We build small assembly cells and fit about 1,500 light grippers a year, all bought in.
We want our own pneumatic parallel gripper with two fingers, powered by air in both directions.

1. It handles parts of up to 0.2 kg. Jaws touch the part 30 mm above the body, 40 mm at most.
2. At 0.5 MPa each finger closes with at least 24 N and opens with at least 18 N, 30 mm above the body. Supply is 0.15 to 0.7 MPa from our 5/2 valves.
3. Each finger travels 4 mm, and both move together. Our jaws require a 15 mm closed gap between bare fingers, and a part of that size must still be gripped.
4. Envelope, open or closed: 38 x 25 x 85 mm. Mass: 170 g at most, without jaws and fittings.
5. Bursts of 120 cycles a minute, two million cycles a year. Greasing at most once a quarter, without dismantling. Seals must be replaceable in our workshop.
6. Brackets use M4 screws: 24 mm apart and 25.5 mm above the base on both broad faces; 13 mm apart and 16 mm up on the left narrow side; two on the base, on a 23 x 13 mm diagonal, round an 18 mm spigot 1.2 mm high.
7. Jaws fit finger posts 5 mm thick and 10 mm wide, with M3 screws 3 and 9 mm below the tips.
8. Two M5 air ports on the right narrow side, and places for 4 mm round magnetic switches.
9. It works indoors, on filtered air, with some dust about.
10. Works cost: 60 euros at most. We are a small machining shop with 5,000 euros for tooling, and one fitter with a hand press assembles it.

## Design

**What the grip asks for**

I start with the part. It weighs 2 N. Two fingers at 24 N with a friction of 0.15 hold 2 x 0.15 x 24 = 7.2 N, which leaves room for acceleration. The harder load is the moment: the grip acts 30 to 40 mm above the body, while the guides must sit inside it.

Closing needs more force than opening, so I want the full piston face to close the fingers and the rod side to open them.

**Getting two long guides into a short body**

If the sliders sit end to end, each has half the width, 19 mm at the brief's limit. A slider needs two guide tracks, each 5 mm wide with 5 mm of movement, so 10 mm long. Two of them need 20 mm before any wall, and that doesn't fit. I lay the sliders face to face instead, so that each can use most of the body's width. The body is then 34 mm wide.

Bought miniature rails would have less play, but they would take a large share of the 60 euros. I use two hardened rollers on fixed shafts, 11.6 mm apart, running in tracks in the fingers. Each roller serves both fingers. Under grip one finger bears on its top and the other under it, and they move opposite ways, so both roll and their loads largely cancel.

To drive the fingers I weigh a wedge plunger against bell cranks. The wedge needs sloping undercut slots, ground to hold their play. Bell cranks are flat plates that we can have laser-cut, so cost decides for them. A plain bell crank closes its own finger when the piston pulls. As the sliders already overlap, each crank can drive the tail of the opposite finger, and then the piston's push closes them.

**Bore and forces**

A 16 mm bore has 201 mm². At 0.5 MPa it pushes 101 N, and pulls 87 N past the 5.95 mm rod. Each lever takes half the push on a 12.5 mm arm, 0.63 N m, and gives it back on a 10.5 mm arm: 60 N a finger without friction. I estimate 15 N of seal drag, which leaves (101 - 15) / 2 x 12.5 / 10.5 = 51 N. With greased guides I expect about 41 N closing and 34 N opening. A 12 mm bore pushes only 57 N; with drag and guide losses in proportion it would give about 22 N, too little.

At 0.7 MPa the piston pushes 141 N, which is 70 N on each end of the cross pin and 84 N at each closed finger, 87 N at an open one. Fully open, the sloping forks press the pins with 76 and 94 N. I size the pieces for that.

The stroke is 5.1 mm and swings each lever 22.6 degrees. It takes the gap from 14.8 to 22.9 mm after play. The last 0.2 mm of piston travel lies past the 15 mm gap, so a 15 mm part is still pressed. Urethane washers on the piston stop the stroke at both ends, before the tracks run out.

**Levers that don't turn the rod**

The levers are 2 mm case-hardened 16MnCr5, with a fork at each end because their ends swing in arcs while the pins move straight. Play in the forks is 0.04 mm on 2.5 mm pins. A pin on 2 mm of fork presses about 1,100 MPa under 84 N and 1,160 MPa under 94 N, against 1,500 for the case, so these flanks must be hard and ground.

The levers lie on opposite sides of the rod's head, 7.6 mm apart between centres. Fully open, the forks slope 21.7 degrees, and their side forces try to turn the rod: 70 x tan 21.7° x 7.6 = 0.21 N m. Two ears on the head slide on the slot's wear plates and hold it in closing. In opening its flats bear on the levers. A bronze bush in each lever spans the slot and sets the lever's place across it.

**Fingers and slot**

The two fingers are one piece, turned half a turn: one program and one set of fixtures. They are milled from 16MnCr5, case-hardened and ground on tracks and flanks. With 87 N at 40 mm, bending at the lower jaw hole is 87 x 34 / 29, about 100 MPa. Tripled for the hole's notch, that is 300 MPa, pulsing from zero, against some 600 that this steel bears. The rollers are the tight place. Fully open, the sloping forks also lift each finger's tail with 94 x sin 21.7° = 35 N, 16.3 mm from the far roller: (87 x 48.5 + 35 x 16.3) / 11.6 = 413 N on 2.3 mm of rim gives about 1,610 MPa, over the 1,500 that the case bears. Friction lowers the real figure, with the losses of the closing sum to 1,610 x √(126 / 141 x 41 / 51) = 1,360 MPa, but that is less than a tenth under the limit, on estimated losses. To do without them, the rim needs 2.7 mm of bearing there, or the roller 5.8 mm of diameter. A wider rim alone won't do, as the finger's tail is stepped back to 2.55 mm there: the step has to move outward with it. A thicker roller needs wider tracks. One of the two has to change before the endurance test.

Aluminium walls would wear under the fingers, so two ground plates of hard 301 strip line the slot. They leave 10 mm for fingers of 9.96 mm. The four shafts that cross the slot also pin the plates.

**Body and cylinder**

The switches need undercut grooves along both narrow sides. An extrusion brings them with the bar, for the price of a die, still to be quoted against the 5,000 euros for tooling; milling them would cost time on every body. So the body is 6063-T6, sawn, bored, milled and anodised. At 22 mm thickness the cylinder's thinnest side wall under pressure is 2 mm, beside the end cap, and the hoop stress there is 0.7 x 9 / 2 = 3.2 MPa.

The bracket's spigot sets the mouth at 18 mm, and the end cap uses the same bore, held by a standard retaining ring. Above the piston a screwed brass retainer guides the rod and closes the seal's gland. The piston is aluminium, with a two-way seal and a magnet ring for the switches. At 50 mm/s it moves 10 cm³/s, about 13 m/s through the 1 mm air drillings.

Guide shafts and lever pivots are the same bought needle roller, 3.5 x 21.8 mm, cheaper than any pin we could grind. Only the optional switches bring cables; two 4 mm air hoses go to the M5 ports, with throttles to set the speed.

**Putting it together, and taking it apart**

Rod seal and retainer go in from the base, then the wear plates from above. The rod, with its cross pin, comes down through the slot; the piston screws on from below while a key holds the rod's flats. Cap and ring follow. The levers slide in from the slot's ends and their pivots are pressed into the back cheek only, so that pressing doesn't squeeze the slot. The fingers, nested round their rollers, drop into the forks as a pack; two guide shafts and two set screws hold them.

Grease goes in through the slot's ends. A seal change is slower: the levers cover the rod's flats, so fingers, pivots and levers come out before the piston can be unscrewed, and its lower washer, which covers the driver's slot, has to be peeled off and bonded on anew.

**Check against the brief**

Two changes against dropped parts are still open, a ledge on the jaws for low supply and a check valve against lost air, and the model below has neither. I release the gripper only when the ledge is settled, the valve has passed its tests and the other open points below are closed.

- Payload: met on paper, 7.2 N of hold against 2 N at the required force. Roller life at 40 mm and 0.7 MPa is to be tested, once rim or roller has grown.
- Force: about 41 N closing and 34 N opening against 24 and 18 N; to be tested. Run dry, closing could fall to about 22 N, below the target, so greasing matters.
- Supply: missed at the low end with plain jaws. At 0.15 MPa the piston pushes 30 N and pulls 26 N against 15 N of drag. That leaves at most 9 N a finger in closing, little more than 0.2 kg needs. To be tested. Guide friction leaves about 7 N, and 2 x 0.15 x 7 = 2.1 N is no margin over 2 N. The check valve's spring also keeps back some pressure: 0.01 MPa takes 2 N off the push, and 2 x 0.15 x 6.3 = 1.9 N no longer holds the part. So at this supply the jaws must carry the part on a ledge. That ties them to its shape, so the ledge's form and the room for it have to be worked out for each part with those who make the jaws.
- Travel and gap: not shown with tolerances. Nominal sizes have only 0.05 mm to spare: about 4.05 mm a finger in all, of which 3.95 mm lies beyond the 15 mm gap. The tolerances of piston, washers and cap have to be added up, and the stroke lengthened to cover them. Bare fingers close to 14.8 mm, so a 15 mm part is still gripped. One cross pin moves both fingers.
- Envelope: met, 34 x 22.1 x 73.5 mm over the label against 38 x 25 x 85 mm. Fingers and levers stay within the body's width at both ends of travel.
- Mass: met by estimate, 145 g against 170 g: body group 90, piston group 12, levers 10, fingers 32, rounded.
- Rate: two strokes at 50 mm/s take 0.2 s of the 0.5 s available. To be tested with the valves. Wear and seal life over two million cycles a year aren't shown and need an endurance run.
- Greasing: I plan every million cycles, twice a year. To be tested.
- Seals: met with a hand press, at the price of that strip-down.
- Bracket, jaw, port and switch interfaces: met but for the label. M4 threads lie 24 mm apart at 25.5 mm, 13 mm apart at 16 mm, and on the 23 x 13 mm diagonal round an 18 mm mouth; posts are 5 x 9.96 mm with M3 at 3 and 9 mm; there are two M5 ports, and 4.2 mm grooves for the switches. A flat bracket on the front face would rest on the 0.1 mm label, which has to move. The 1.2 mm spigot reaches only 0.6 mm into the straight bore behind the lead-in.
- Dust: the feet cover the rod when closed, but the slot's ends stay open. To be tested.
- Cost: not costed. Pieces, bought parts and the fitter's time have to be priced against the 60 euros before release. The extrusion, the identical fingers, the flat levers and the bought pins serve it. The slot, held to 0.01 mm either way, the many ground faces and the check valve work against it.

With hoses and throttles alone, the grip is lost when the air is vented, and the part falls. So each gripper gets a bought pilot-operated check valve at the lower port, released by the opening line, to keep the fingers closed. Like the throttles, it is a fitting in the air line, and it isn't in the model yet. It adds cost, and its holding time and its release at 0.15 MPa have to be tested. It must have a hand release, which the fitter presses before taking out the retaining ring: air trapped at 0.7 MPa pushes the end cap with 178 N.

One more limit stays open. Nothing is preloaded, so a 30 mm jaw can tip sideways by an estimated 0.1 to 0.13 mm, and by about half more at the largest play of 0.06 mm. I have to ask the buyer whether the parts allow that; if not, fingers and plates must be matched more closely.

design.py (build123d, millimetres) builds the pieces and their assembly, and ends with product, the parts list, where each made piece names the folder of its shop programs. Its other words: bodies: what moves as one, the first standing still; joins: how the copies of a body hold; joints: a tree, each at 0 in the pose drawn; flexible: thin and springy; stops: copies that meet at the end of a range; loops: pins that close a linkage; order: each copy with the way it comes from, and how far; show: about six seconds of the product at work; along: threaded on before the wire is fixed; yearly: how many are made in a year; spec: the ratings, loads, sizes and flows of such a product; drives: what moves each axis; tools: tool points with their payload.

FILE: design.py
"""Double-acting pneumatic parallel gripper, drawn with its fingers closed to their nominal gap.

The rod's cross pin swings two bell cranks. Each crank drives the tail of the opposite finger, so the full face of the
piston closes the fingers. The fingers' sliders lie face to face between two wear plates and run on two shared rollers.
"""

import math

from build123d import *


# Body
BODY_W, BODY_H, BODY_EDGE = 34, 58.5, 0.5
BODY_T = 22
SLOT_W = 11  # held to 0.01 either way after anodising
SLOT_Z = 31  # floor of the mechanism slot
LEAD = 0.3  # lead-in of bores and of the slot
GUIDE_X, GUIDE_Z = 5.8, 48.5
PIVOT_X, PIVOT_Z = 12.5, 39.5
SHAFT_D, SHAFT_L = 3.5, 21.8  # DIN 5402 needle roller
PUSH_HOLE, PRESS_HOLE, SHAFT_CSK = 3.52, 3.47, 3.9  # reamed: push fit and press fit after anodising
SET_D, SET_PITCH, SET_Y, SET_CSK = 3, 0.5, -8.25, 3.3  # M3
SET_L, SET_THREAD = 8, 9.4
MOUNT_D, MOUNT_PITCH, MOUNT_CORE, MOUNT_CSK = 4, 0.7, 3.3, 4.5  # M4
MOUNT_X, MOUNT_Z = 12, 25.5
MOUNT_THREAD, MOUNT_DRILL = 6, 7.2  # blind mounting threads
BASE_HOLES = [(11.5, -6.5), (-11.5, 6.5)]
SIDE_Y, SIDE_Z = 6.5, 16  # mounting threads of the left side
PORT_D, PORT_PITCH, PORT_CORE, PORT_CSK = 5, 0.8, 4.2, 5.3  # M5 x 0.8 air ports
PORT_Y, CLOSE_PORT_Z, OPEN_PORT_Z = 6, 7.5, 19  # on the right side
PORT_SEAT, PORT_SEAT_H, PORT_THREAD, PORT_DRILL = 8, 0.2, 5.5, 6.8
AIR_D, AIR_DEPTH = 1, 12.6  # drilling from a port to the bore
SWITCH_D, SWITCH_X, SWITCH_MOUTH, SWITCH_LIP = 4.2, 14.6, 3, 0.4  # C-slot for a 4 mm round switch
DRILL_POINT = 140

# Cylinder
BORE, BORE_TOP, STROKE = 16, 23.1, 5.1
OVERRUN = 0.2  # of the stroke, past the nominal gap, so that a part of that size is still gripped
CAP_BORE = 18  # its mouth also centres the gripper on its bracket
CAP_PLAY = 0.15  # between cap and shoulder, so that the retaining ring always snaps in
CLIP_GROOVE, CLIP_Z, CLIP_GROOVE_W, CLIP_T = 19, 1.5, 1.1, 1  # groove and edge margin of DIN 472 18 x 1
RETAINER_D, RETAINER_PITCH, RETAINER_H, RETAINER_THREAD, RETAINER_TAPPED = 14, 0.5, 4.5, 2.6, 3.4  # M14 x 0.5
RETAINER_PILOT, RETAINER_RELIEF, RETAINER_RELIEF_W = 13.47, 13.2, 0.8  # the pilot centres it in the thread's bored core
DRIVER_W, DRIVER_H = 1.7, 1  # slot for a 1.6 x 10 blade, in retainer and piston
GLAND_D, GLAND_H, ROD_HOLE = 9, 2.3, 6.2  # for a 6 x 9 x 2 rod seal
SEAL_LEAD = 0.6  # length of the 30 degree lead-ins that seals pass
CAP_D, CAP_H, CAP_GROOVE, CAP_GROOVE_W = 17.94, 3.5, 15.6, 2  # squeezes an O-ring 15 x 1.5 by 18 %
ORING_BORE, ORING_CORD = 15, 1.5
EDGE = 0.2  # broken edge of the turned pieces

# Piston and rod
PISTON_D, PISTON_H, NECK_D = 15.9, 10, 9.9
BOSS_H, LAND, SEAL_GROOVE, SEAL_GROOVE_W = 1, 1.2, 11, 2.2  # squeezes a 16 x 11 x 1.8 piston seal by 14 %
SPIGOT_D, SPIGOT_H = 5.9, 0.6
PISTON_THREAD, PISTON_DRILL = 7.1, 8.2
MAGNET_D, MAGNET_BORE, MAGNET_H = 15, 10, 2
BUMPER_D, BUMPER_BORE, BUMPER_H = 10, 6, 1
ROD_BORE, ROD_D, ROD_NOSE = 6, 5.95, 0.5
STUD_D, STUD_PITCH, STUD_L, STUD_RELIEF, STUD_RELIEF_W = 4, 0.7, 6, 3, 1.3  # M4
ROD_RELIEF = 5.6  # run-out for the grinding wheel, as wide as the stud's relief
YOKE_D, YOKE_T, YOKE_ABOVE, YOKE_BELOW = 14, 5.4, 2.6, 3.6  # the rod's head, from its cross pin; YOKE_T: across the flats between the levers
YOKE_W, EAR_X, EAR_R = 9.9, 3.8, 1.6  # across the head's two ears, which slide on the covers beyond the tips of the forks
PIN_D = 2.5  # cross pin and drive pins, where they run in the forks
CROSS_L, CROSS_HOLE, CROSS_CSK = 9.6, 2.48, 2.9
CROSS_COLLAR, CROSS_COLLAR_L, CROSS_SEAT, CROSS_SEAT_H = 3.4, 0.6, 3.5, 0.9

# Levers
LEVER_T, LEVER_IN, HUB_R, HUB_BORE = 2, 2.8, 4.25, 5.5  # LEVER_IN: from the middle of the slot to a lever's inner face
ARM_UP, DRIVE_OFFSET, CROSS_OFFSET = 10.5, 2, 1  # closed, the pins stand this far off the axes through the pivot
FORK_PLAY, FORK_RESERVE, FORK_FLARE = 0.04, 0.9, 0.3  # the flanks are ground after the quench; the pins dip into the forks on their way, and stay on the flanks
FORK_ROOT = 2.6  # wider than the fork, so that the wheel runs out and leaves no step
INNER_REACH, INNER_HALF, UPPER_REACH, WAIST, WAIST_R, TINE_R = 14.3, 2.6, 11.7, 1.4, 2, 0.3
BUSH_L, BUSH_BORE, BUSH_COLLAR, BUSH_PRESS, BUSH_NOSE = 9.9, 3.53, 7.9, 0.03, 5.2

# Fingers
TIP_Z, GAP, FINGER_T, FINGER_EDGE, TIP_EDGE = 73.5, 15, 5, 0.3, 0.4
FOOT_TOP, FOOT_END, TOE_R, ROOT_R = 59, 0.2, 1, 0.5
FINGER_W = 9.96  # 0.04 of play between the covers, 0.02 to 0.06 with any ground fingers and covers
HEAD_Z, HEEL_R = 54, 3  # underside of the full-width head
SLIDER_BOTTOM, SLIDER_TOP, SLIDER_IN, TAIL_X, TAIL_R = 43.7, 53.2, 0.2, 16.6, 1
PAD_TOP, PAD_PLAY = 45.4, 0.01  # the sliders back each other on ground pads along their lower rails
STEP_X, STEP_Y = 9.5, 2.55  # the tail is stepped back for the lever
TRACK_W, TRAVEL, TRACK_RESERVE = 5, 4, 0.5  # ground all round; the piston's bumpers stop the stroke, not the tracks' ends
DRIVE_L, SHANK_D, SHANK_L, DRIVE_HOLE, DRIVE_CSK = 2.35, 2.02, 2.45, 2, 2.2  # the shank is ground to s6 for a reamed H7 hole
JAW_D, JAW_PITCH, JAW_CORE, JAW_CSK, JAW_FIRST, JAW_STEP = 3, 0.5, 2.5, 3.3, 3, 6  # M3 for the jaws
ROLLER_D, ROLLER_BORE, ROLLER_L, ROLLER_RIM, ROLLER_HUB = 4.98, 3.52, 9.9, 5, 4.6

# Covers and label
COVER_T, COVER_L, COVER_RIM, COVER_R = 0.5, 32.6, 58.2, 0.8
COVER_BOTTOM, COVER_HOLE = 31.1, 3.7
LABEL_W, LABEL_H, LABEL_T, LABEL_Z, LABEL_R = 5, 27, 0.1, 28, 0.5

# Worked out
CAP_Z = CLIP_Z + CLIP_T
CAP_SEAT = CAP_Z + CAP_H + CAP_PLAY
RETAINER_CORE = RETAINER_D - RETAINER_PITCH
GLAND_Z = BORE_TOP + RETAINER_H
PISTON_Z = BORE_TOP - OVERRUN - BUMPER_H - PISTON_H
SEAL_AT = BOSS_H + LAND + SEAL_GROOVE_W / 2
MAGNET_AT = BOSS_H + 2 * LAND + SEAL_GROOVE_W
ROD_Z = PISTON_Z + PISTON_H
CROSS_Z = PIVOT_Z + CROSS_OFFSET
CROSS_AT = CROSS_Z - ROD_Z
YOKE_AT, ROD_L = CROSS_AT - YOKE_BELOW, CROSS_AT + YOKE_ABOVE
CROSS_SHOULDER = (CROSS_L - YOKE_T) / 2 + CROSS_SEAT_H
DRIVE_X, DRIVE_Z = PIVOT_X + DRIVE_OFFSET, PIVOT_Z + ARM_UP
LEVER_Y = LEVER_IN + LEVER_T / 2
FORK_W = PIN_D + FORK_PLAY
CROSS_ROOT, DRIVE_ROOT = (FORK_RESERVE - PIVOT_X, CROSS_OFFSET), (DRIVE_OFFSET, ARM_UP - FORK_RESERVE)
COLLAR_L = BUSH_L / 2 + LEVER_IN
POST_IN, POST_OUT = GAP / 2, GAP / 2 + FINGER_T
TRACK_L = TRAVEL + 2 * TRACK_RESERVE
TRACKS = [side * GUIDE_X - TRAVEL / 2 for side in (-1, 1)]
JAW_HOLES = [TIP_Z - JAW_FIRST - k * JAW_STEP for k in range(2)]
GUIDES = [(side * GUIDE_X, GUIDE_Z) for side in (-1, 1)]
PIVOTS = [(side * PIVOT_X, PIVOT_Z) for side in (-1, 1)]
MOUNTS = [(side * MOUNT_X, MOUNT_Z) for side in (-1, 1)]
SIDE_HOLES = [(side * SIDE_Y, SIDE_Z) for side in (-1, 1)]
PORTS = [(PORT_Y, z) for z in (CLOSE_PORT_Z, OPEN_PORT_Z)]
TAN30 = math.tan(math.radians(30))


def swing_at(lift):
    """A lever's angle with the piston so far above its drawn place."""
    height = CROSS_OFFSET + lift
    return math.degrees(math.asin(CROSS_OFFSET / math.hypot(PIVOT_X, height)) - math.atan2(height, PIVOT_X))


def opening_at(swing):
    """How far a finger has opened at that angle of its lever."""
    return DRIVE_OFFSET + (ARM_UP * math.sin(math.radians(swing)) - DRIVE_OFFSET) / math.cos(math.radians(swing))


# The stroke swings each lever 22.6 degrees and moves each finger 4.2 mm, of which forks and pivot lose 0.1: the gap runs from 14.8 to 22.9.
OPEN = OVERRUN - STROKE
LEVER_RANGE = [swing_at(OVERRUN), swing_at(OPEN)]
FINGER_RANGE = [opening_at(swing) for swing in LEVER_RANGE]

# Air: rated at 0.5 MPa, where the piston pushes 101 N to close and pulls 87 N to open; 0.7 MPa at most (141 N).
# After seal drag and friction each finger closes with about 41 N and opens with 34 N, 30 mm above the body; twice the friction still closes with 33 N.
# Grease: lithium soap NLGI 2 with molybdenum disulphide on rollers, shafts, tracks, pads, covers, forks and bushes. The tracks
# and the gap between the sliders store it; it is renewed through the slot's ends every million cycles. Bore and seals take pneumatic grease.
RATED_MPA, MOST_MPA = 0.5, 0.7
PISTON_AREA = math.pi * BORE**2 / 4

UP = (Align.CENTER, Align.CENTER, Align.MIN)
LOW = (Align.MIN, Align.MIN)


def point_of(d):
    """Height of a drill's point."""
    return d / 2 / math.tan(math.radians(DRILL_POINT / 2))


def half_section(points):
    """A face in the XZ plane through (radius, z) points, to be revolved about Z."""
    with BuildSketch(Plane.XZ) as half:
        Polygon(*points, align=None)
    return half.sketch


def tapped_hole(d, core, mouth, thread, drill):
    """The room of a blind, countersunk, tapped hole; it runs from the origin toward -Z."""
    with BuildPart() as room:
        revolve(half_section([(0, 0), (0, -drill - point_of(core)), (core / 2, -drill), (core / 2, -thread), (d / 2, -thread),
                              (d / 2, (d - mouth) / 2), (mouth / 2, 0)]), Axis.Z)
    return room.part


def face_at(x, y, z, normal):
    return Location(Plane((x, y, z), z_dir=normal))


def body_section():
    # The extruded section, with a switch groove in each narrow side
    with BuildSketch() as section:
        Rectangle(BODY_W, BODY_T)
        chamfer(section.vertices(), BODY_EDGE)
        with Locations((SWITCH_X, 0), (-SWITCH_X, 0)):
            Circle(SWITCH_D / 2, mode=Mode.SUBTRACT)
        with Locations((BODY_W / 2, 0), (-BODY_W / 2, 0)):
            Rectangle(BODY_W - 2 * SWITCH_X, SWITCH_MOUTH, mode=Mode.SUBTRACT)
        fillet([v for v in section.vertices() if abs(abs(v.Y) - SWITCH_MOUTH / 2) < 0.01], SWITCH_LIP)
    return section.sketch


def make_body():
    section = body_section()
    mount = tapped_hole(MOUNT_D, MOUNT_CORE, MOUNT_CSK, MOUNT_THREAD, MOUNT_DRILL)
    port = tapped_hole(PORT_D, PORT_CORE, PORT_CSK, PORT_THREAD, PORT_DRILL)
    cheeks = [(side * BODY_T / 2, (0, side, 0)) for side in (-1, 1)]
    with BuildPart() as body:
        with BuildSketch() as block:
            Rectangle(BODY_W, BODY_T)
            chamfer(block.vertices(), BODY_EDGE)
        extrude(amount=BODY_H)
        ends = body.edges().group_by(Axis.Z)
        chamfer(ends[0] + ends[-1], BODY_EDGE)
        extrude(section, BODY_H, mode=Mode.INTERSECT)

        # Mechanism slot, with a lead-in for the covers
        with BuildSketch(Plane.YZ):
            w = SLOT_W / 2
            Polygon((-w, SLOT_Z), (w, SLOT_Z), (w, BODY_H - LEAD), (w + LEAD, BODY_H), (-w - LEAD, BODY_H), (-w, BODY_H - LEAD), align=None)
        extrude(amount=BODY_W / 2, both=True, mode=Mode.SUBTRACT)

        # Cap seat, cylinder, retainer thread, seal gland and rod hole; the O-ring has a second lead-in behind the ring's groove
        cap, bore, thread, core, gland = CAP_BORE / 2, BORE / 2, RETAINER_D / 2, RETAINER_CORE / 2, GLAND_D / 2
        ease = SEAL_LEAD * TAN30
        revolve(half_section([
            (0, 0), (cap + ease, 0), (cap, SEAL_LEAD), (cap, CLIP_Z), (CLIP_GROOVE / 2, CLIP_Z), (CLIP_GROOVE / 2, CLIP_Z + CLIP_GROOVE_W),
            (cap + ease, CLIP_Z + CLIP_GROOVE_W), (cap, CLIP_Z + CLIP_GROOVE_W + SEAL_LEAD),
            (cap, CAP_SEAT), (bore + ease, CAP_SEAT), (bore, CAP_SEAT + SEAL_LEAD), (bore, BORE_TOP),
            (core + ease, BORE_TOP), (thread, BORE_TOP + SEAL_LEAD - (thread - core) / TAN30), (thread, BORE_TOP + RETAINER_TAPPED),
            (core, BORE_TOP + RETAINER_TAPPED), (core, GLAND_Z), (gland + ease, GLAND_Z), (gland, GLAND_Z + SEAL_LEAD),
            (gland, GLAND_Z + GLAND_H), (ROD_HOLE / 2, GLAND_Z + GLAND_H), (ROD_HOLE / 2, SLOT_Z), (0, SLOT_Z)]), Axis.Z, mode=Mode.SUBTRACT)

        # Guide shafts and lever pivots; only the back cheek grips the pivots, so that pressing them in doesn't close the slot
        for holes, d, (y, out) in ((GUIDES + PIVOTS, PUSH_HOLE, cheeks[0]), (GUIDES, PUSH_HOLE, cheeks[1]), (PIVOTS, PRESS_HOLE, cheeks[1])):
            with Locations(*[face_at(x, y, z, out) for x, z in holes]):
                CounterSinkHole(d / 2, SHAFT_CSK / 2, BODY_T / 2, 90)

        # Set screws over the guide shafts
        with Locations(*[(x, SET_Y, BODY_H) for x, _ in GUIDES]):
            CounterSinkHole(SET_D / 2, SET_CSK / 2, SET_THREAD, 90)

        # M4 mounting threads, all blind and clear of the switch grooves
        with Locations(*[face_at(x, y, z, out) for x, z in MOUNTS for y, out in cheeks],
                       *[face_at(-BODY_W / 2, y, z, (-1, 0, 0)) for y, z in SIDE_HOLES],
                       *[face_at(x, y, 0, (0, 0, -1)) for x, y in BASE_HOLES]):
            add(mount, mode=Mode.SUBTRACT)

        # M5 ports with their sealing seats and drillings
        with Locations(*[face_at(BODY_W / 2, y, z, (1, 0, 0)) for y, z in PORTS]):
            Hole(PORT_SEAT / 2, PORT_SEAT_H)
            Hole(AIR_D / 2, AIR_DEPTH)
            with Locations((0, 0, -PORT_SEAT_H)):
                add(port, mode=Mode.SUBTRACT)
    return body.part


def finger_outline(stock=0.0, root=ROOT_R):
    """The right finger seen from the front, with stock left on its gripping face."""
    foot, top, bottom, tip = (z - GUIDE_Z for z in (FOOT_TOP, SLIDER_TOP, SLIDER_BOTTOM, TIP_Z))
    grip = POST_IN - stock
    with BuildSketch() as outline:
        Polygon((-TAIL_X, bottom), (POST_OUT, bottom), (POST_OUT, tip - TIP_EDGE), (POST_OUT - TIP_EDGE, tip), (POST_IN + TIP_EDGE, tip),
                (grip, tip - TIP_EDGE - stock), (grip, foot), (FOOT_END, foot), (FOOT_END, top), (-TAIL_X, top), align=None)
        for corner, radius in (((FOOT_END, top), HEEL_R), ((FOOT_END, foot), TOE_R), ((grip, foot), root)):
            fillet(outline.vertices().sort_by_distance(corner)[0], radius)
        fillet([v for v in outline.vertices() if v.X < TAIL_R - TAIL_X or v.Y < bottom + TAIL_R], TAIL_R)
    return outline.sketch


def finger_recess():
    # The room under the head for the other finger's slider, with the pad left standing along the lower rail
    with BuildPart() as room:
        with BuildSketch(Plane.XZ.offset(SLIDER_IN)):
            with Locations((-BODY_W, PAD_TOP - GUIDE_Z)):
                Rectangle(2 * BODY_W, BODY_W, align=LOW)
            with Locations((FOOT_END, HEAD_Z - GUIDE_Z)):
                RectangleRounded(2 * BODY_W, BODY_W, HEEL_R, align=LOW, mode=Mode.SUBTRACT)
        extrude(amount=-FINGER_W)
        fillet(room.edges().group_by(Axis.Y)[0], ROOT_R)
        with Locations((0, -PAD_PLAY / 2, 0)):
            Box(BODY_W, FINGER_W, BODY_W, align=(Align.CENTER, Align.MIN, Align.MAX))
    return room.part


def finger_step():
    # The room beside the tail for the lever's upper arm
    with BuildPart() as room:
        with BuildSketch():
            with Locations((-STEP_X, -STEP_Y)):
                RectangleRounded(BODY_W, FINGER_W, ROOT_R, align=(Align.MAX, Align.MAX))
        extrude(amount=BODY_W / 2, both=True)
    return room.part


def make_finger():
    """The right finger; the left one is the same piece turned half a turn. Its origin lies on the line of the guide shafts."""
    half, outline, rooms = FINGER_W / 2, finger_outline(), [finger_recess(), finger_step()]
    with BuildPart() as finger:
        with BuildSketch(Plane.XZ):
            add(outline)
        extrude(amount=half, both=True)
        chamfer([e for e in finger.edges() if abs(abs(e.center().Y) - half) < 0.01], FINGER_EDGE)
        add(rooms, mode=Mode.SUBTRACT)

        # Roller tracks and the drive pin's hole
        with BuildSketch(Plane.XZ):
            with Locations(*[(x, 0) for x in TRACKS]):
                SlotCenterToCenter(TRACK_L, TRACK_W)
        extrude(amount=half, mode=Mode.SUBTRACT)
        with Locations(face_at(-DRIVE_X, -STEP_Y, DRIVE_Z - GUIDE_Z, (0, -1, 0))):
            CounterSinkHole(DRIVE_HOLE / 2, DRIVE_CSK / 2, half, 90)

        # M3 threads for the user's jaws
        with Locations(*[face_at(POST_IN, 0, z - GUIDE_Z, (-1, 0, 0)) for z in JAW_HOLES]):
            CounterSinkHole(JAW_D / 2, JAW_CSK / 2, FINGER_T, 90)
    return finger.part


def fork_room(depth, stock):
    """A fork's room: its root's centre is the origin, and its mouth, flared by 30 degrees, lies depth along X."""
    half, mouth = FORK_W / 2 - stock, FORK_W / 2 + FORK_FLARE
    throat = depth - (mouth - half) / TAN30
    with BuildSketch() as room:
        Polygon((0, -half), (throat, -half), (depth, -mouth), (depth, mouth), (throat, half), (0, half), align=None)
        Circle(FORK_ROOT / 2 - stock)
    return room.sketch


def lever_outline(stock=0.0):
    # The right bell crank about its pivot, with stock left in its bore and forks
    heel = (-INNER_REACH, CROSS_OFFSET - INNER_HALF)
    knee = (-WAIST, CROSS_OFFSET + INNER_HALF)
    turn = math.atan2(heel[1], heel[0]) + math.acos(HUB_R / math.hypot(*heel))
    tangent = (HUB_R * math.cos(turn), HUB_R * math.sin(turn))
    forks = [Location(CROSS_ROOT, 180) * fork_room(INNER_REACH + CROSS_ROOT[0], stock), Location(DRIVE_ROOT, 90) * fork_room(UPPER_REACH - DRIVE_ROOT[1], stock)]
    with BuildSketch() as outline:
        with BuildLine():
            Polyline((HUB_R, 0), (HUB_R, UPPER_REACH), (0, UPPER_REACH), knee, (-INNER_REACH, knee[1]), heel, tangent)
            ThreePointArc(tangent, (0, -HUB_R), (HUB_R, 0))
        make_face()
        fillet(outline.vertices().sort_by_distance(knee)[0], WAIST_R)
        fillet(outline.vertices().group_by(Axis.X)[0] + outline.vertices().group_by(Axis.Y)[-1], TINE_R)
        add(forks, mode=Mode.SUBTRACT)
        Circle(HUB_BORE / 2 - stock, mode=Mode.SUBTRACT)
    return outline.sketch


def make_lever():
    outline = lever_outline()
    with BuildPart() as lever:
        extrude(outline, LEVER_T, dir=(0, 0, 1))
    return lever.part


def make_lever_bush():
    # Pressed into the lever up to its collar; it spans the slot and turns on the pivot
    bore, collar, seat = BUSH_BORE / 2, BUSH_COLLAR / 2, (HUB_BORE + BUSH_PRESS) / 2
    with BuildPart() as bush:
        revolve(half_section([(bore, 0), (collar - EDGE, 0), (collar, EDGE), (collar, COLLAR_L), (seat, COLLAR_L), (seat, BUSH_L - LEAD),
                              (BUSH_NOSE / 2, BUSH_L), (bore, BUSH_L)]), Axis.Z)
        chamfer([e for e in bush.edges().filter_by(GeomType.CIRCLE) if abs(e.radius - bore) < 0.01], LEAD)
    return bush.part


def make_guide_roller():
    # One roller serves both fingers. Under grip one track bears on its top and the other under it, and they move opposite ways,
    # so both roll, and their loads cancel but for a couple that puts 0.3 of one load on each hub
    bore, hub, rim = ROLLER_BORE / 2, ROLLER_HUB / 2, ROLLER_D / 2
    with BuildPart() as roller:
        revolve(half_section([(bore, 0), (rim, 0), (rim, ROLLER_RIM / 2), (hub, ROLLER_RIM / 2 + rim - hub), (hub, ROLLER_L / 2),
                              (bore + LEAD, ROLLER_L / 2), (bore, ROLLER_L / 2 - LEAD)]), Axis.Z)
        mirror(about=Plane.XY)
    return roller.part


def make_seal_retainer():
    # Guides the rod and closes the seal's gland; it unscrews from the base for a new seal
    bore, thread, relief, pilot = ROD_BORE / 2, RETAINER_D / 2, RETAINER_RELIEF / 2, RETAINER_PILOT / 2
    pilot_at = RETAINER_THREAD + RETAINER_RELIEF_W
    with BuildPart() as retainer:
        revolve(half_section([(bore + LEAD, 0), (relief, 0), (thread, thread - relief), (thread, RETAINER_THREAD), (relief, RETAINER_THREAD),
                              (relief, pilot_at), (pilot, pilot_at), (pilot, RETAINER_H - LEAD), (pilot - LEAD, RETAINER_H),
                              (bore + LEAD, RETAINER_H), (bore, RETAINER_H - LEAD), (bore, LEAD)]), Axis.Z)
        Box(BORE, DRIVER_W, DRIVER_H, align=UP, mode=Mode.SUBTRACT)
    return retainer.part


def make_rod():
    # Its origin is the shoulder that seats on the piston. It goes in from the slot, so that only its lead-in and its ground shank
    # meet the seal. The sloping forks try to turn it: its head's ears hold it on the covers in closing, and its flats
    # on the levers in opening, so that the cross pin never cocks in the forks
    r, stud, relief, run_out, yoke = ROD_D / 2, STUD_D / 2, STUD_RELIEF / 2, ROD_RELIEF / 2, YOKE_D / 2
    shank = YOKE_AT - STUD_RELIEF_W
    with BuildPart() as rod:
        revolve(half_section([(0, -STUD_L), (relief, -STUD_L), (stud, stud - relief - STUD_L), (stud, -STUD_RELIEF_W), (relief, -STUD_RELIEF_W),
                              (relief, 0), (r - ROD_NOSE * TAN30, 0), (r, ROD_NOSE), (r, shank), (run_out, shank), (run_out, YOKE_AT),
                              (yoke - LEAD, YOKE_AT), (yoke, YOKE_AT + LEAD), (yoke, ROD_L - LEAD), (yoke - LEAD, ROD_L), (0, ROD_L)]), Axis.Z)
        with BuildSketch(Plane.XY.offset(shank + STUD_RELIEF_W / 2)):
            with PolarLocations(0, 2):
                with Locations((-yoke, YOKE_W / 2)):
                    Rectangle(YOKE_D, YOKE_D, align=LOW)
                with Locations((-EAR_X, YOKE_T / 2)):
                    RectangleRounded(YOKE_D, YOKE_D, EAR_R, align=LOW)
        extrude(amount=ROD_L, mode=Mode.SUBTRACT)
        with Locations(face_at(0, YOKE_T / 2, CROSS_AT, (0, 1, 0))):
            Hole(CROSS_SEAT / 2, CROSS_SEAT_H)
            with Locations((0, 0, -CROSS_SEAT_H)):
                CounterSinkHole(CROSS_HOLE / 2, CROSS_CSK / 2, YOKE_T, 90)
    return rod.part


def make_piston():
    # Seal below, magnet above, and a neck that leaves the upper port free
    r, neck, groove = PISTON_D / 2, NECK_D / 2, SEAL_GROOVE / 2
    low, high = SEAL_AT - SEAL_GROOVE_W / 2, SEAL_AT + SEAL_GROOVE_W / 2
    thread = tapped_hole(STUD_D, MOUNT_CORE, MOUNT_CSK, PISTON_THREAD, PISTON_DRILL)
    with BuildPart() as piston:
        revolve(half_section([(0, -SPIGOT_H), (SPIGOT_D / 2, -SPIGOT_H), (SPIGOT_D / 2, 0), (neck, 0), (neck, BOSS_H), (r - EDGE, BOSS_H),
                              (r, BOSS_H + EDGE), (r, low), (groove, low), (groove, high), (r, high), (r, MAGNET_AT - EDGE), (r - EDGE, MAGNET_AT),
                              (neck, MAGNET_AT), (neck, PISTON_H - LEAD), (neck - LEAD, PISTON_H), (0, PISTON_H)]), Axis.Z)
        with Locations((0, 0, PISTON_H)):
            add(thread, mode=Mode.SUBTRACT)
        with Locations((0, 0, -SPIGOT_H)):
            Box(BORE, DRIVER_W, DRIVER_H, align=UP, mode=Mode.SUBTRACT)
    return piston.part


def make_end_cap():
    # Closes the bore from the base; with the ring off, a puff of air at the lower port lifts it out
    with BuildPart() as cap:
        Cylinder(CAP_D / 2, CAP_H, align=UP)
        chamfer(cap.edges().filter_by(GeomType.CIRCLE), EDGE)
        with BuildSketch(Plane.XZ):
            with Locations((CAP_GROOVE / 2, (CAP_H - CAP_GROOVE_W) / 2)):
                Rectangle(CAP_GROOVE_W, CAP_GROOVE_W, align=LOW)
        revolve(axis=Axis.Z, mode=Mode.SUBTRACT)
    return cap.part


def make_cover():
    """The hard, ground wear plate that covers a wall of the slot; the four shafts pin it. Its Y runs up from the base."""
    with BuildPart() as cover:
        with BuildSketch():
            with Locations((0, (COVER_BOTTOM + COVER_RIM) / 2)):
                RectangleRounded(COVER_L, COVER_RIM - COVER_BOTTOM, COVER_R)
            with Locations(*GUIDES, *PIVOTS):
                Circle(COVER_HOLE / 2, mode=Mode.SUBTRACT)
        extrude(amount=COVER_T)
    return cover.part


def make_label():
    with BuildPart() as label:
        with BuildSketch():
            RectangleRounded(LABEL_W, LABEL_H, LABEL_R)
        extrude(amount=LABEL_T)
    return label.part


def make_cross_pin():
    # Pressed through the rod's head until its collar seats; each end drives one lever
    with BuildPart() as pin:
        Cylinder(PIN_D / 2, CROSS_L, align=UP)
        chamfer(pin.edges().filter_by(GeomType.CIRCLE), EDGE)
        with Locations((0, 0, CROSS_SHOULDER - CROSS_COLLAR_L)):
            Cylinder(CROSS_COLLAR / 2, CROSS_COLLAR_L, align=UP)
    return pin.part


def make_drive_pin():
    # Its origin is the shoulder that seats on the finger's tail
    shank, head = SHANK_D / 2, PIN_D / 2
    with BuildPart() as pin:
        revolve(half_section([(0, -SHANK_L), (shank - LEAD * TAN30, -SHANK_L), (shank, LEAD - SHANK_L), (shank, 0), (head, 0),
                              (head, DRIVE_L - EDGE / 2), (head - EDGE / 2, DRIVE_L), (0, DRIVE_L)]), Axis.Z)
    return pin.part


# Bought parts


def make_shaft():
    with BuildPart() as shaft:
        Cylinder(SHAFT_D / 2, SHAFT_L, align=UP)
        chamfer(shaft.edges().filter_by(GeomType.CIRCLE), EDGE)
    return shaft.part


def make_set_screw():
    key, socket, point = 1.5, 3.1, 0.36  # ISO 4026 M3
    with BuildPart() as screw:
        Cylinder(SET_D / 2, SET_L, align=(Align.CENTER, Align.CENTER, Align.MAX))
        chamfer(screw.edges().filter_by(GeomType.CIRCLE).sort_by(Axis.Z)[0], point)
        with BuildSketch():
            RegularPolygon(key / 2, 6, major_radius=False)
        extrude(amount=-socket, mode=Mode.SUBTRACT)
    return screw.part


def washer(d, bore, height):
    with BuildPart() as ring:
        Cylinder(d / 2, height, align=UP)
        Hole(bore / 2)
    return ring.part


def make_magnet():
    return washer(MAGNET_D, MAGNET_BORE, MAGNET_H)


def make_bumper():
    return washer(BUMPER_D, BUMPER_BORE, BUMPER_H)


def make_o_ring():
    with BuildPart() as ring:
        Torus((ORING_BORE + ORING_CORD) / 2, ORING_CORD / 2)
    return ring.part


def make_piston_seal():
    # A two-way seal of oval section, at its free size
    height, width = 2.9, 1.8
    with BuildPart() as seal:
        with BuildSketch(Plane.XZ):
            with Locations((BORE / 4 + SEAL_GROOVE / 4, 0)):
                SlotOverall(height, width)
        revolve(axis=Axis.Z)
    return seal.part


def make_rod_seal():
    # A U-cup at its free size, with its lips toward the pressure
    inner, outer, height, flare, lip, heel = ROD_BORE / 2, GLAND_D / 2, 2, 0.15, 0.45, 0.9
    with BuildPart() as seal:
        revolve(half_section([(inner, 0), (inner - flare, lip - height), (inner + flare, -height), (inner + lip, -height), (inner + lip + flare, -heel),
                              (outer - lip - flare, -heel), (outer - lip, -height), (outer - flare, -height), (outer + flare, lip - height), (outer, 0)]), Axis.Z)
    return seal.part


def make_retaining_ring():
    # DIN 472 18 x 1, as it sits in its groove
    back, taper, lug_at, lug_r, lug_angle, eye, gap = 2.2, 0.4, 7.3, 1.9, 24, 2, 2.4
    with BuildPart() as ring:
        with BuildSketch():
            Circle(CLIP_GROOVE / 2)
            with Locations((taper, 0)):
                Circle(CLIP_GROOVE / 2 - back + taper, mode=Mode.SUBTRACT)
            with PolarLocations(lug_at, 2, -lug_angle, 4 * lug_angle):
                Circle(lug_r)
                Circle(eye / 2, mode=Mode.SUBTRACT)
            Rectangle(CLIP_GROOVE, gap, align=(Align.MIN, Align.CENTER), mode=Mode.SUBTRACT)
        extrude(amount=CLIP_T)
    return ring.part


TURNED = Rot(0, 0, 180)  # the left of each pair is the right one turned half a turn
ACROSS = Rot(90, 0, 0)  # lays a piece's Z along -Y

if __name__ == "__main__":
    finger, lever, bush, cover = make_finger(), make_lever(), make_lever_bush(), make_cover()
    shaft, roller, set_screw = make_shaft(), make_guide_roller(), make_set_screw()
    drive_pin, bumper = make_drive_pin(), make_bumper()
    pair = (Location(), TURNED)
    assembly = Compound(children=[
        Location() * make_body(),  # Body-1
        Pos(0, -BODY_T / 2, LABEL_Z) * ACROSS * make_label(),  # Label-1
        Pos(0, 0, GLAND_Z + GLAND_H) * make_rod_seal(),  # Rod seal-1
        Pos(0, 0, BORE_TOP) * make_seal_retainer(),  # Seal retainer-1
        Pos(0, 0, CAP_Z) * make_end_cap(),  # End cap-1
        Pos(0, 0, CAP_Z + CAP_H / 2) * make_o_ring(),  # O-ring-1
        Pos(0, 0, CLIP_Z) * make_retaining_ring(),  # Retaining ring-1
        Pos(0, 0, PISTON_Z) * make_piston(),  # Piston-1
        Pos(0, 0, PISTON_Z + SEAL_AT) * make_piston_seal(),  # Piston seal-1
        Pos(0, 0, PISTON_Z + MAGNET_AT) * make_magnet(),  # Magnet ring-1
        *[Pos(0, 0, z) * bumper for z in (PISTON_Z - BUMPER_H, ROD_Z)],  # Bumper
        Pos(0, 0, ROD_Z) * make_rod(),  # Rod-1
        Pos(0, CROSS_L / 2, CROSS_Z) * ACROSS * make_cross_pin(),  # Cross pin-1
        *[side * Pos(PIVOT_X, LEVER_IN + LEVER_T, PIVOT_Z) * ACROSS * lever for side in pair],  # Lever
        *[side * Pos(PIVOT_X, -BUSH_L / 2, PIVOT_Z) * TURNED * ACROSS * bush for side in pair],  # Lever bush
        *[Pos(side * PIVOT_X, SHAFT_L / 2, PIVOT_Z) * ACROSS * shaft for side in (1, -1)],  # Lever pivot
        *[side * Pos(0, 0, GUIDE_Z) * finger for side in pair],  # Finger
        *[side * Pos(-DRIVE_X, -STEP_Y, DRIVE_Z) * ACROSS * drive_pin for side in pair],  # Drive pin
        *[Pos(x, 0, z) * ACROSS * roller for x, z in GUIDES],  # Guide roller
        *[side * Pos(0, COVER_T - SLOT_W / 2, 0) * ACROSS * cover for side in pair],  # Cover strip
        *[Pos(x, SHAFT_L / 2, z) * ACROSS * shaft for x, z in GUIDES],  # Guide shaft
        *[Pos(x, SET_Y, z + SHAFT_D / 2 + SET_L) * set_screw for x, z in GUIDES],  # Set screw
    ])

NEEDLE = {"bought": "DIN 5402 needle roller 3.5 x 21.8, hardened and ground", "material": "bearing steel 100Cr6", "finish": "blackened steel"}

# The gripper has no electrics. Its supply is air at 0.15 to 0.7 MPa from the host's 5/2 valve: the lower port closes it, the upper
# port opens it, and venting both drops the grip. The magnet works optional switches in the two side grooves.
product = {
    "name": "Pneumatic parallel gripper",
    "yearly": 1500,
    "pieces": {
        "Body": {"folder": "body", "material": "aluminium 6063-T6", "finish": "anodised aluminium",
                 "threads": [{"male": False, "d": RETAINER_D, "pitch": RETAINER_PITCH, "from": [0, 0, BORE_TOP], "to": [0, 0, BORE_TOP + RETAINER_TAPPED]}]},
        "Finger": {"folder": "finger", "material": "case-hardening steel 16MnCr5", "finish": "blackened steel"},
        "Lever": {"folder": "lever", "material": "case-hardening steel 16MnCr5", "finish": "blackened steel"},
        "Lever bush": {"folder": "lever_bush", "material": "phosphor bronze", "finish": "bronze"},
        "Guide roller": {"folder": "guide_roller", "material": "bearing steel 100Cr6", "finish": "steel"},
        "Cover strip": {"folder": "cover_strip", "material": "stainless spring steel 301", "finish": "stainless steel"},
        "Rod": {"folder": "rod", "material": "stainless steel 303", "finish": "stainless steel",
                "threads": [{"male": True, "d": STUD_D, "pitch": STUD_PITCH, "from": [0, 0, -STUD_RELIEF_W], "to": [0, 0, -STUD_L]}]},
        "Piston": {"folder": "piston", "material": "aluminium 6061-T6", "finish": "anodised aluminium",
                   "threads": [{"male": False, "d": STUD_D, "pitch": STUD_PITCH, "from": [0, 0, PISTON_H], "to": [0, 0, PISTON_H - PISTON_THREAD]}]},
        "Cross pin": {"folder": "cross_pin", "material": "bearing steel 100Cr6", "finish": "steel"},
        "Drive pin": {"folder": "drive_pin", "material": "bearing steel 100Cr6", "finish": "steel"},
        "Seal retainer": {"folder": "seal_retainer", "material": "brass C360", "finish": "brass",
                          "threads": [{"male": True, "d": RETAINER_D, "pitch": RETAINER_PITCH, "from": [0, 0, RETAINER_THREAD], "to": [0, 0, 0]}]},
        "End cap": {"folder": "end_cap", "material": "aluminium 6061-T6", "finish": "anodised aluminium"},
        "Label": {"folder": "label", "material": "PET", "finish": "white plastic"},
        "Guide shaft": NEEDLE,
        "Lever pivot": NEEDLE,
        "Set screw": {"bought": "ISO4026 M3x8", "finish": "steel"},  # set with medium threadlocker, as are piston and seal retainer
        "Magnet ring": {"bought": "bonded NdFeB ring magnet 15 x 10 x 2, axially magnetised", "finish": "dark grey plastic", "grams": 1.2},
        "Bumper": {"bought": "urethane rubber washer 10 x 6 x 1", "material": "TPU", "finish": "#d9a441 rubber"},
        "Piston seal": {"bought": "NBR two-way piston seal 16 x 11 x 1.8", "material": "rubber NBR", "finish": "black rubber"},
        "Rod seal": {"bought": "NBR U-cup rod lip seal 6 x 9 x 2", "material": "rubber NBR", "finish": "black rubber"},
        "O-ring": {"bought": "ORING 15x1.5", "material": "rubber NBR", "finish": "black rubber"},
        "Retaining ring": {"bought": "DIN 472 internal retaining ring (circlip) 18 x 1", "material": "spring steel", "finish": "blackened steel", "flexible": True},
    },
    "bodies": {
        "frame": ["Body-1"],
        "piston": ["Piston-1", "Piston seal-1", "Magnet ring-1", "Bumper-1", "Bumper-2", "Rod-1", "Cross pin-1"],
        "right lever": ["Lever-1", "Lever bush-1"],
        "left lever": ["Lever-2", "Lever bush-2"],
        "right finger": ["Finger-1", "Drive pin-1"],
        "left finger": ["Finger-2", "Drive pin-2"],
    },
    "joins": [
        ["Cross pin-1", "Rod-1", "press"],
        ["Magnet ring-1", "Piston-1", "glue"],
        ["Label-1", "Body-1", "glue"],
        *[[f"Bumper-{k}", "Piston-1", "glue"] for k in (1, 2)],
        *[[f"Lever pivot-{k}", "Body-1", "press"] for k in (1, 2)],
        *[[f"Lever bush-{k}", f"Lever-{k}", "press"] for k in (1, 2)],
        *[[f"Drive pin-{k}", f"Finger-{k}", "press"] for k in (1, 2)],
    ],
    "joints": [
        {"name": "piston", "type": "slide", "on": "frame", "moves": "piston", "at": [0, 0, PISTON_Z + SEAL_AT], "axis": [0, 0, 1], "range": [OPEN, OVERRUN]},
        {"name": "right lever", "type": "hinge", "on": "frame", "moves": "right lever", "at": [PIVOT_X, 0, PIVOT_Z], "axis": [0, -1, 0], "range": LEVER_RANGE},
        {"name": "left lever", "type": "hinge", "on": "frame", "moves": "left lever", "at": [-PIVOT_X, 0, PIVOT_Z], "axis": [0, 1, 0], "range": LEVER_RANGE},
        {"name": "right finger", "type": "slide", "on": "frame", "moves": "right finger", "at": [0, 0, GUIDE_Z], "axis": [1, 0, 0], "range": FINGER_RANGE},
        {"name": "left finger", "type": "slide", "on": "frame", "moves": "left finger", "at": [0, 0, GUIDE_Z], "axis": [-1, 0, 0], "range": FINGER_RANGE},
    ],
    "loops": [
        {"between": ["right lever", "piston"], "type": "slot", "at": [0, LEVER_Y, CROSS_Z], "axis": [0, 1, 0], "along": [1, 0, 0]},
        {"between": ["left lever", "piston"], "type": "slot", "at": [0, -LEVER_Y, CROSS_Z], "axis": [0, 1, 0], "along": [1, 0, 0]},
        {"between": ["right lever", "left finger"], "type": "slot", "at": [DRIVE_X, LEVER_Y, DRIVE_Z], "axis": [0, 1, 0], "along": [0, 0, 1]},
        {"between": ["left lever", "right finger"], "type": "slot", "at": [-DRIVE_X, -LEVER_Y, DRIVE_Z], "axis": [0, 1, 0], "along": [0, 0, 1]},
    ],
    "stops": [
        {"joint": "piston", "at": OVERRUN, "between": ["Bumper-2", "Seal retainer-1"]},
        {"joint": "piston", "at": OPEN, "between": ["Bumper-1", "End cap-1"]},
    ],
    # The ratings are those of the closing stroke; opening gives 14 % less, and the host's throttles set the speed
    "drives": [{"joint": "piston", "by": ["Body-1", "Piston-1"], "rated": round(RATED_MPA * PISTON_AREA), "peak": round(MOST_MPA * PISTON_AREA), "speed": 50, "brake": False}],
    # Both fingers share the payload, through the user's jaws, up to 40 mm above the body
    "tools": [{"on": "Finger-1", "at": [POST_IN, 0, sum(JAW_HOLES) / 2], "payload_kg": 0.2}],
    "order": [
        {"put": ["Body-1"]},
        {"put": ["Rod seal-1"], "from": [0, 0, -1], "travel": 35},
        {"put": ["Seal retainer-1"], "from": [0, 0, -1], "travel": 35},
        {"put": ["Cover strip-1", "Cover strip-2"], "from": [0, 0, 1], "travel": 30},  # they stand on the slot's floor, and grease holds them to its walls
        {"group": "rod", "steps": [{"put": ["Rod-1"]}, {"put": ["Cross pin-1"], "from": [0, 1, 0], "travel": 12}]},
        {"put": ["@rod"], "from": [0, 0, 1], "travel": 45},  # greased
        {"group": "piston", "steps": [
            {"put": ["Piston-1"]},
            {"put": ["Piston seal-1"], "from": [0, 0, 1], "travel": 12},
            {"put": ["Magnet ring-1"], "from": [0, 0, 1], "travel": 10},
            {"put": ["Bumper-2"], "from": [0, 0, 1], "travel": 5}]},
        {"put": ["@piston"], "from": [0, 0, -1], "travel": 25},  # greased, and screwed on while the rod is held by its flats
        {"put": ["Bumper-1"], "from": [0, 0, -1], "travel": 15},
        {"group": "cap", "steps": [{"put": ["End cap-1"]}, {"put": ["O-ring-1"], "from": [0, 0, 1], "travel": 6}]},
        {"put": ["@cap"], "from": [0, 0, -1], "travel": 10},
        {"put": ["Retaining ring-1"], "from": [0, 0, -1], "travel": 6},
        {"group": "right lever", "steps": [{"put": ["Lever-1"]}, {"put": ["Lever bush-1"], "from": [0, -1, 0], "travel": 6}]},
        {"put": ["@right lever"], "from": [1, 0, 0], "travel": 22},  # forks and bush greased
        {"put": ["Lever pivot-1"], "from": [0, -1, 0], "travel": 25},  # both are pressed with the back cheek on the anvil
        {"group": "left lever", "steps": [{"put": ["Lever-2"]}, {"put": ["Lever bush-2"], "from": [0, 1, 0], "travel": 6}]},
        {"put": ["@left lever"], "from": [-1, 0, 0], "travel": 22},
        {"put": ["Lever pivot-2"], "from": [0, -1, 0], "travel": 25},
        {"group": "left finger", "steps": [{"put": ["Finger-2"]}, {"put": ["Drive pin-2"], "from": [0, 1, 0], "travel": 8}]},
        {"group": "fingers", "steps": [
            {"put": ["Finger-1"]},
            {"put": ["Drive pin-1"], "from": [0, -1, 0], "travel": 8},
            {"put": ["Guide roller-1", "Guide roller-2"], "from": [0, 1, 0], "travel": 12},  # bores, tracks and pads packed with grease
            {"put": ["@left finger"], "from": [0, 1, 0], "travel": 12}]},
        # Gripped over both posts, the fingers close on their toes and trap each roller between two tracks' ends, within 0.3 of its
        # place. They land on the bushes' collars 0.25 low, and the lead-ins of shafts and rollers take up both.
        {"put": ["@fingers"], "from": [0, 0, 1], "travel": 20},
        {"put": ["Guide shaft-1", "Guide shaft-2"], "from": [0, -1, 0], "travel": 25},
        {"put": ["Set screw-1", "Set screw-2"], "from": [0, 0, 1], "travel": 25},
        {"put": ["Label-1"], "from": [0, -1, 0], "travel": 5},
    ],
    "show": [
        {"move": {"piston": OPEN}, "seconds": 1.2},
        {"move": {"piston": OPEN / 2}, "seconds": 0.9},
        {"move": {"piston": OPEN}, "seconds": 0.9},
        {"move": {"piston": OVERRUN}, "seconds": 1},
        {"move": {"piston": OPEN}, "seconds": 1},
        {"move": {"piston": 0}, "seconds": 1},
    ],
    "spec": {
        "size": [BODY_W, BODY_T, TIP_Z],
        "grams": 145,
        "mates": [["Body-1", "M5"], ["Body-1", "M4"], ["Finger-1", "M3"], ["Finger-2", "M3"]],
        "work": [{"drive": "piston", "by": "fluid", "out": f"{side} finger", "travel": TRAVEL, "newtons": 24, "rated": round(RATED_MPA * PISTON_AREA)} for side in ("right", "left")],
        "loads": [{"in": "Body-1", "bar": 10 * MOST_MPA}, {"joint": "piston", "newtons": round(MOST_MPA * PISTON_AREA)}],
        "flows": [
            {"of": "air", "bar": 10 * MOST_MPA, "in": [BODY_W / 2 - 1, PORT_Y, CLOSE_PORT_Z], "out": [BORE / 2 - 1.5, 0, CAP_SEAT + BUMPER_H], "bore": 0.8},
            {"of": "air", "bar": 10 * MOST_MPA, "in": [BODY_W / 2 - 1, PORT_Y, OPEN_PORT_Z], "out": [BORE / 2 - 1.5, 0, BORE_TOP - BUMPER_H], "bore": 0.8},
        ],
    },
}
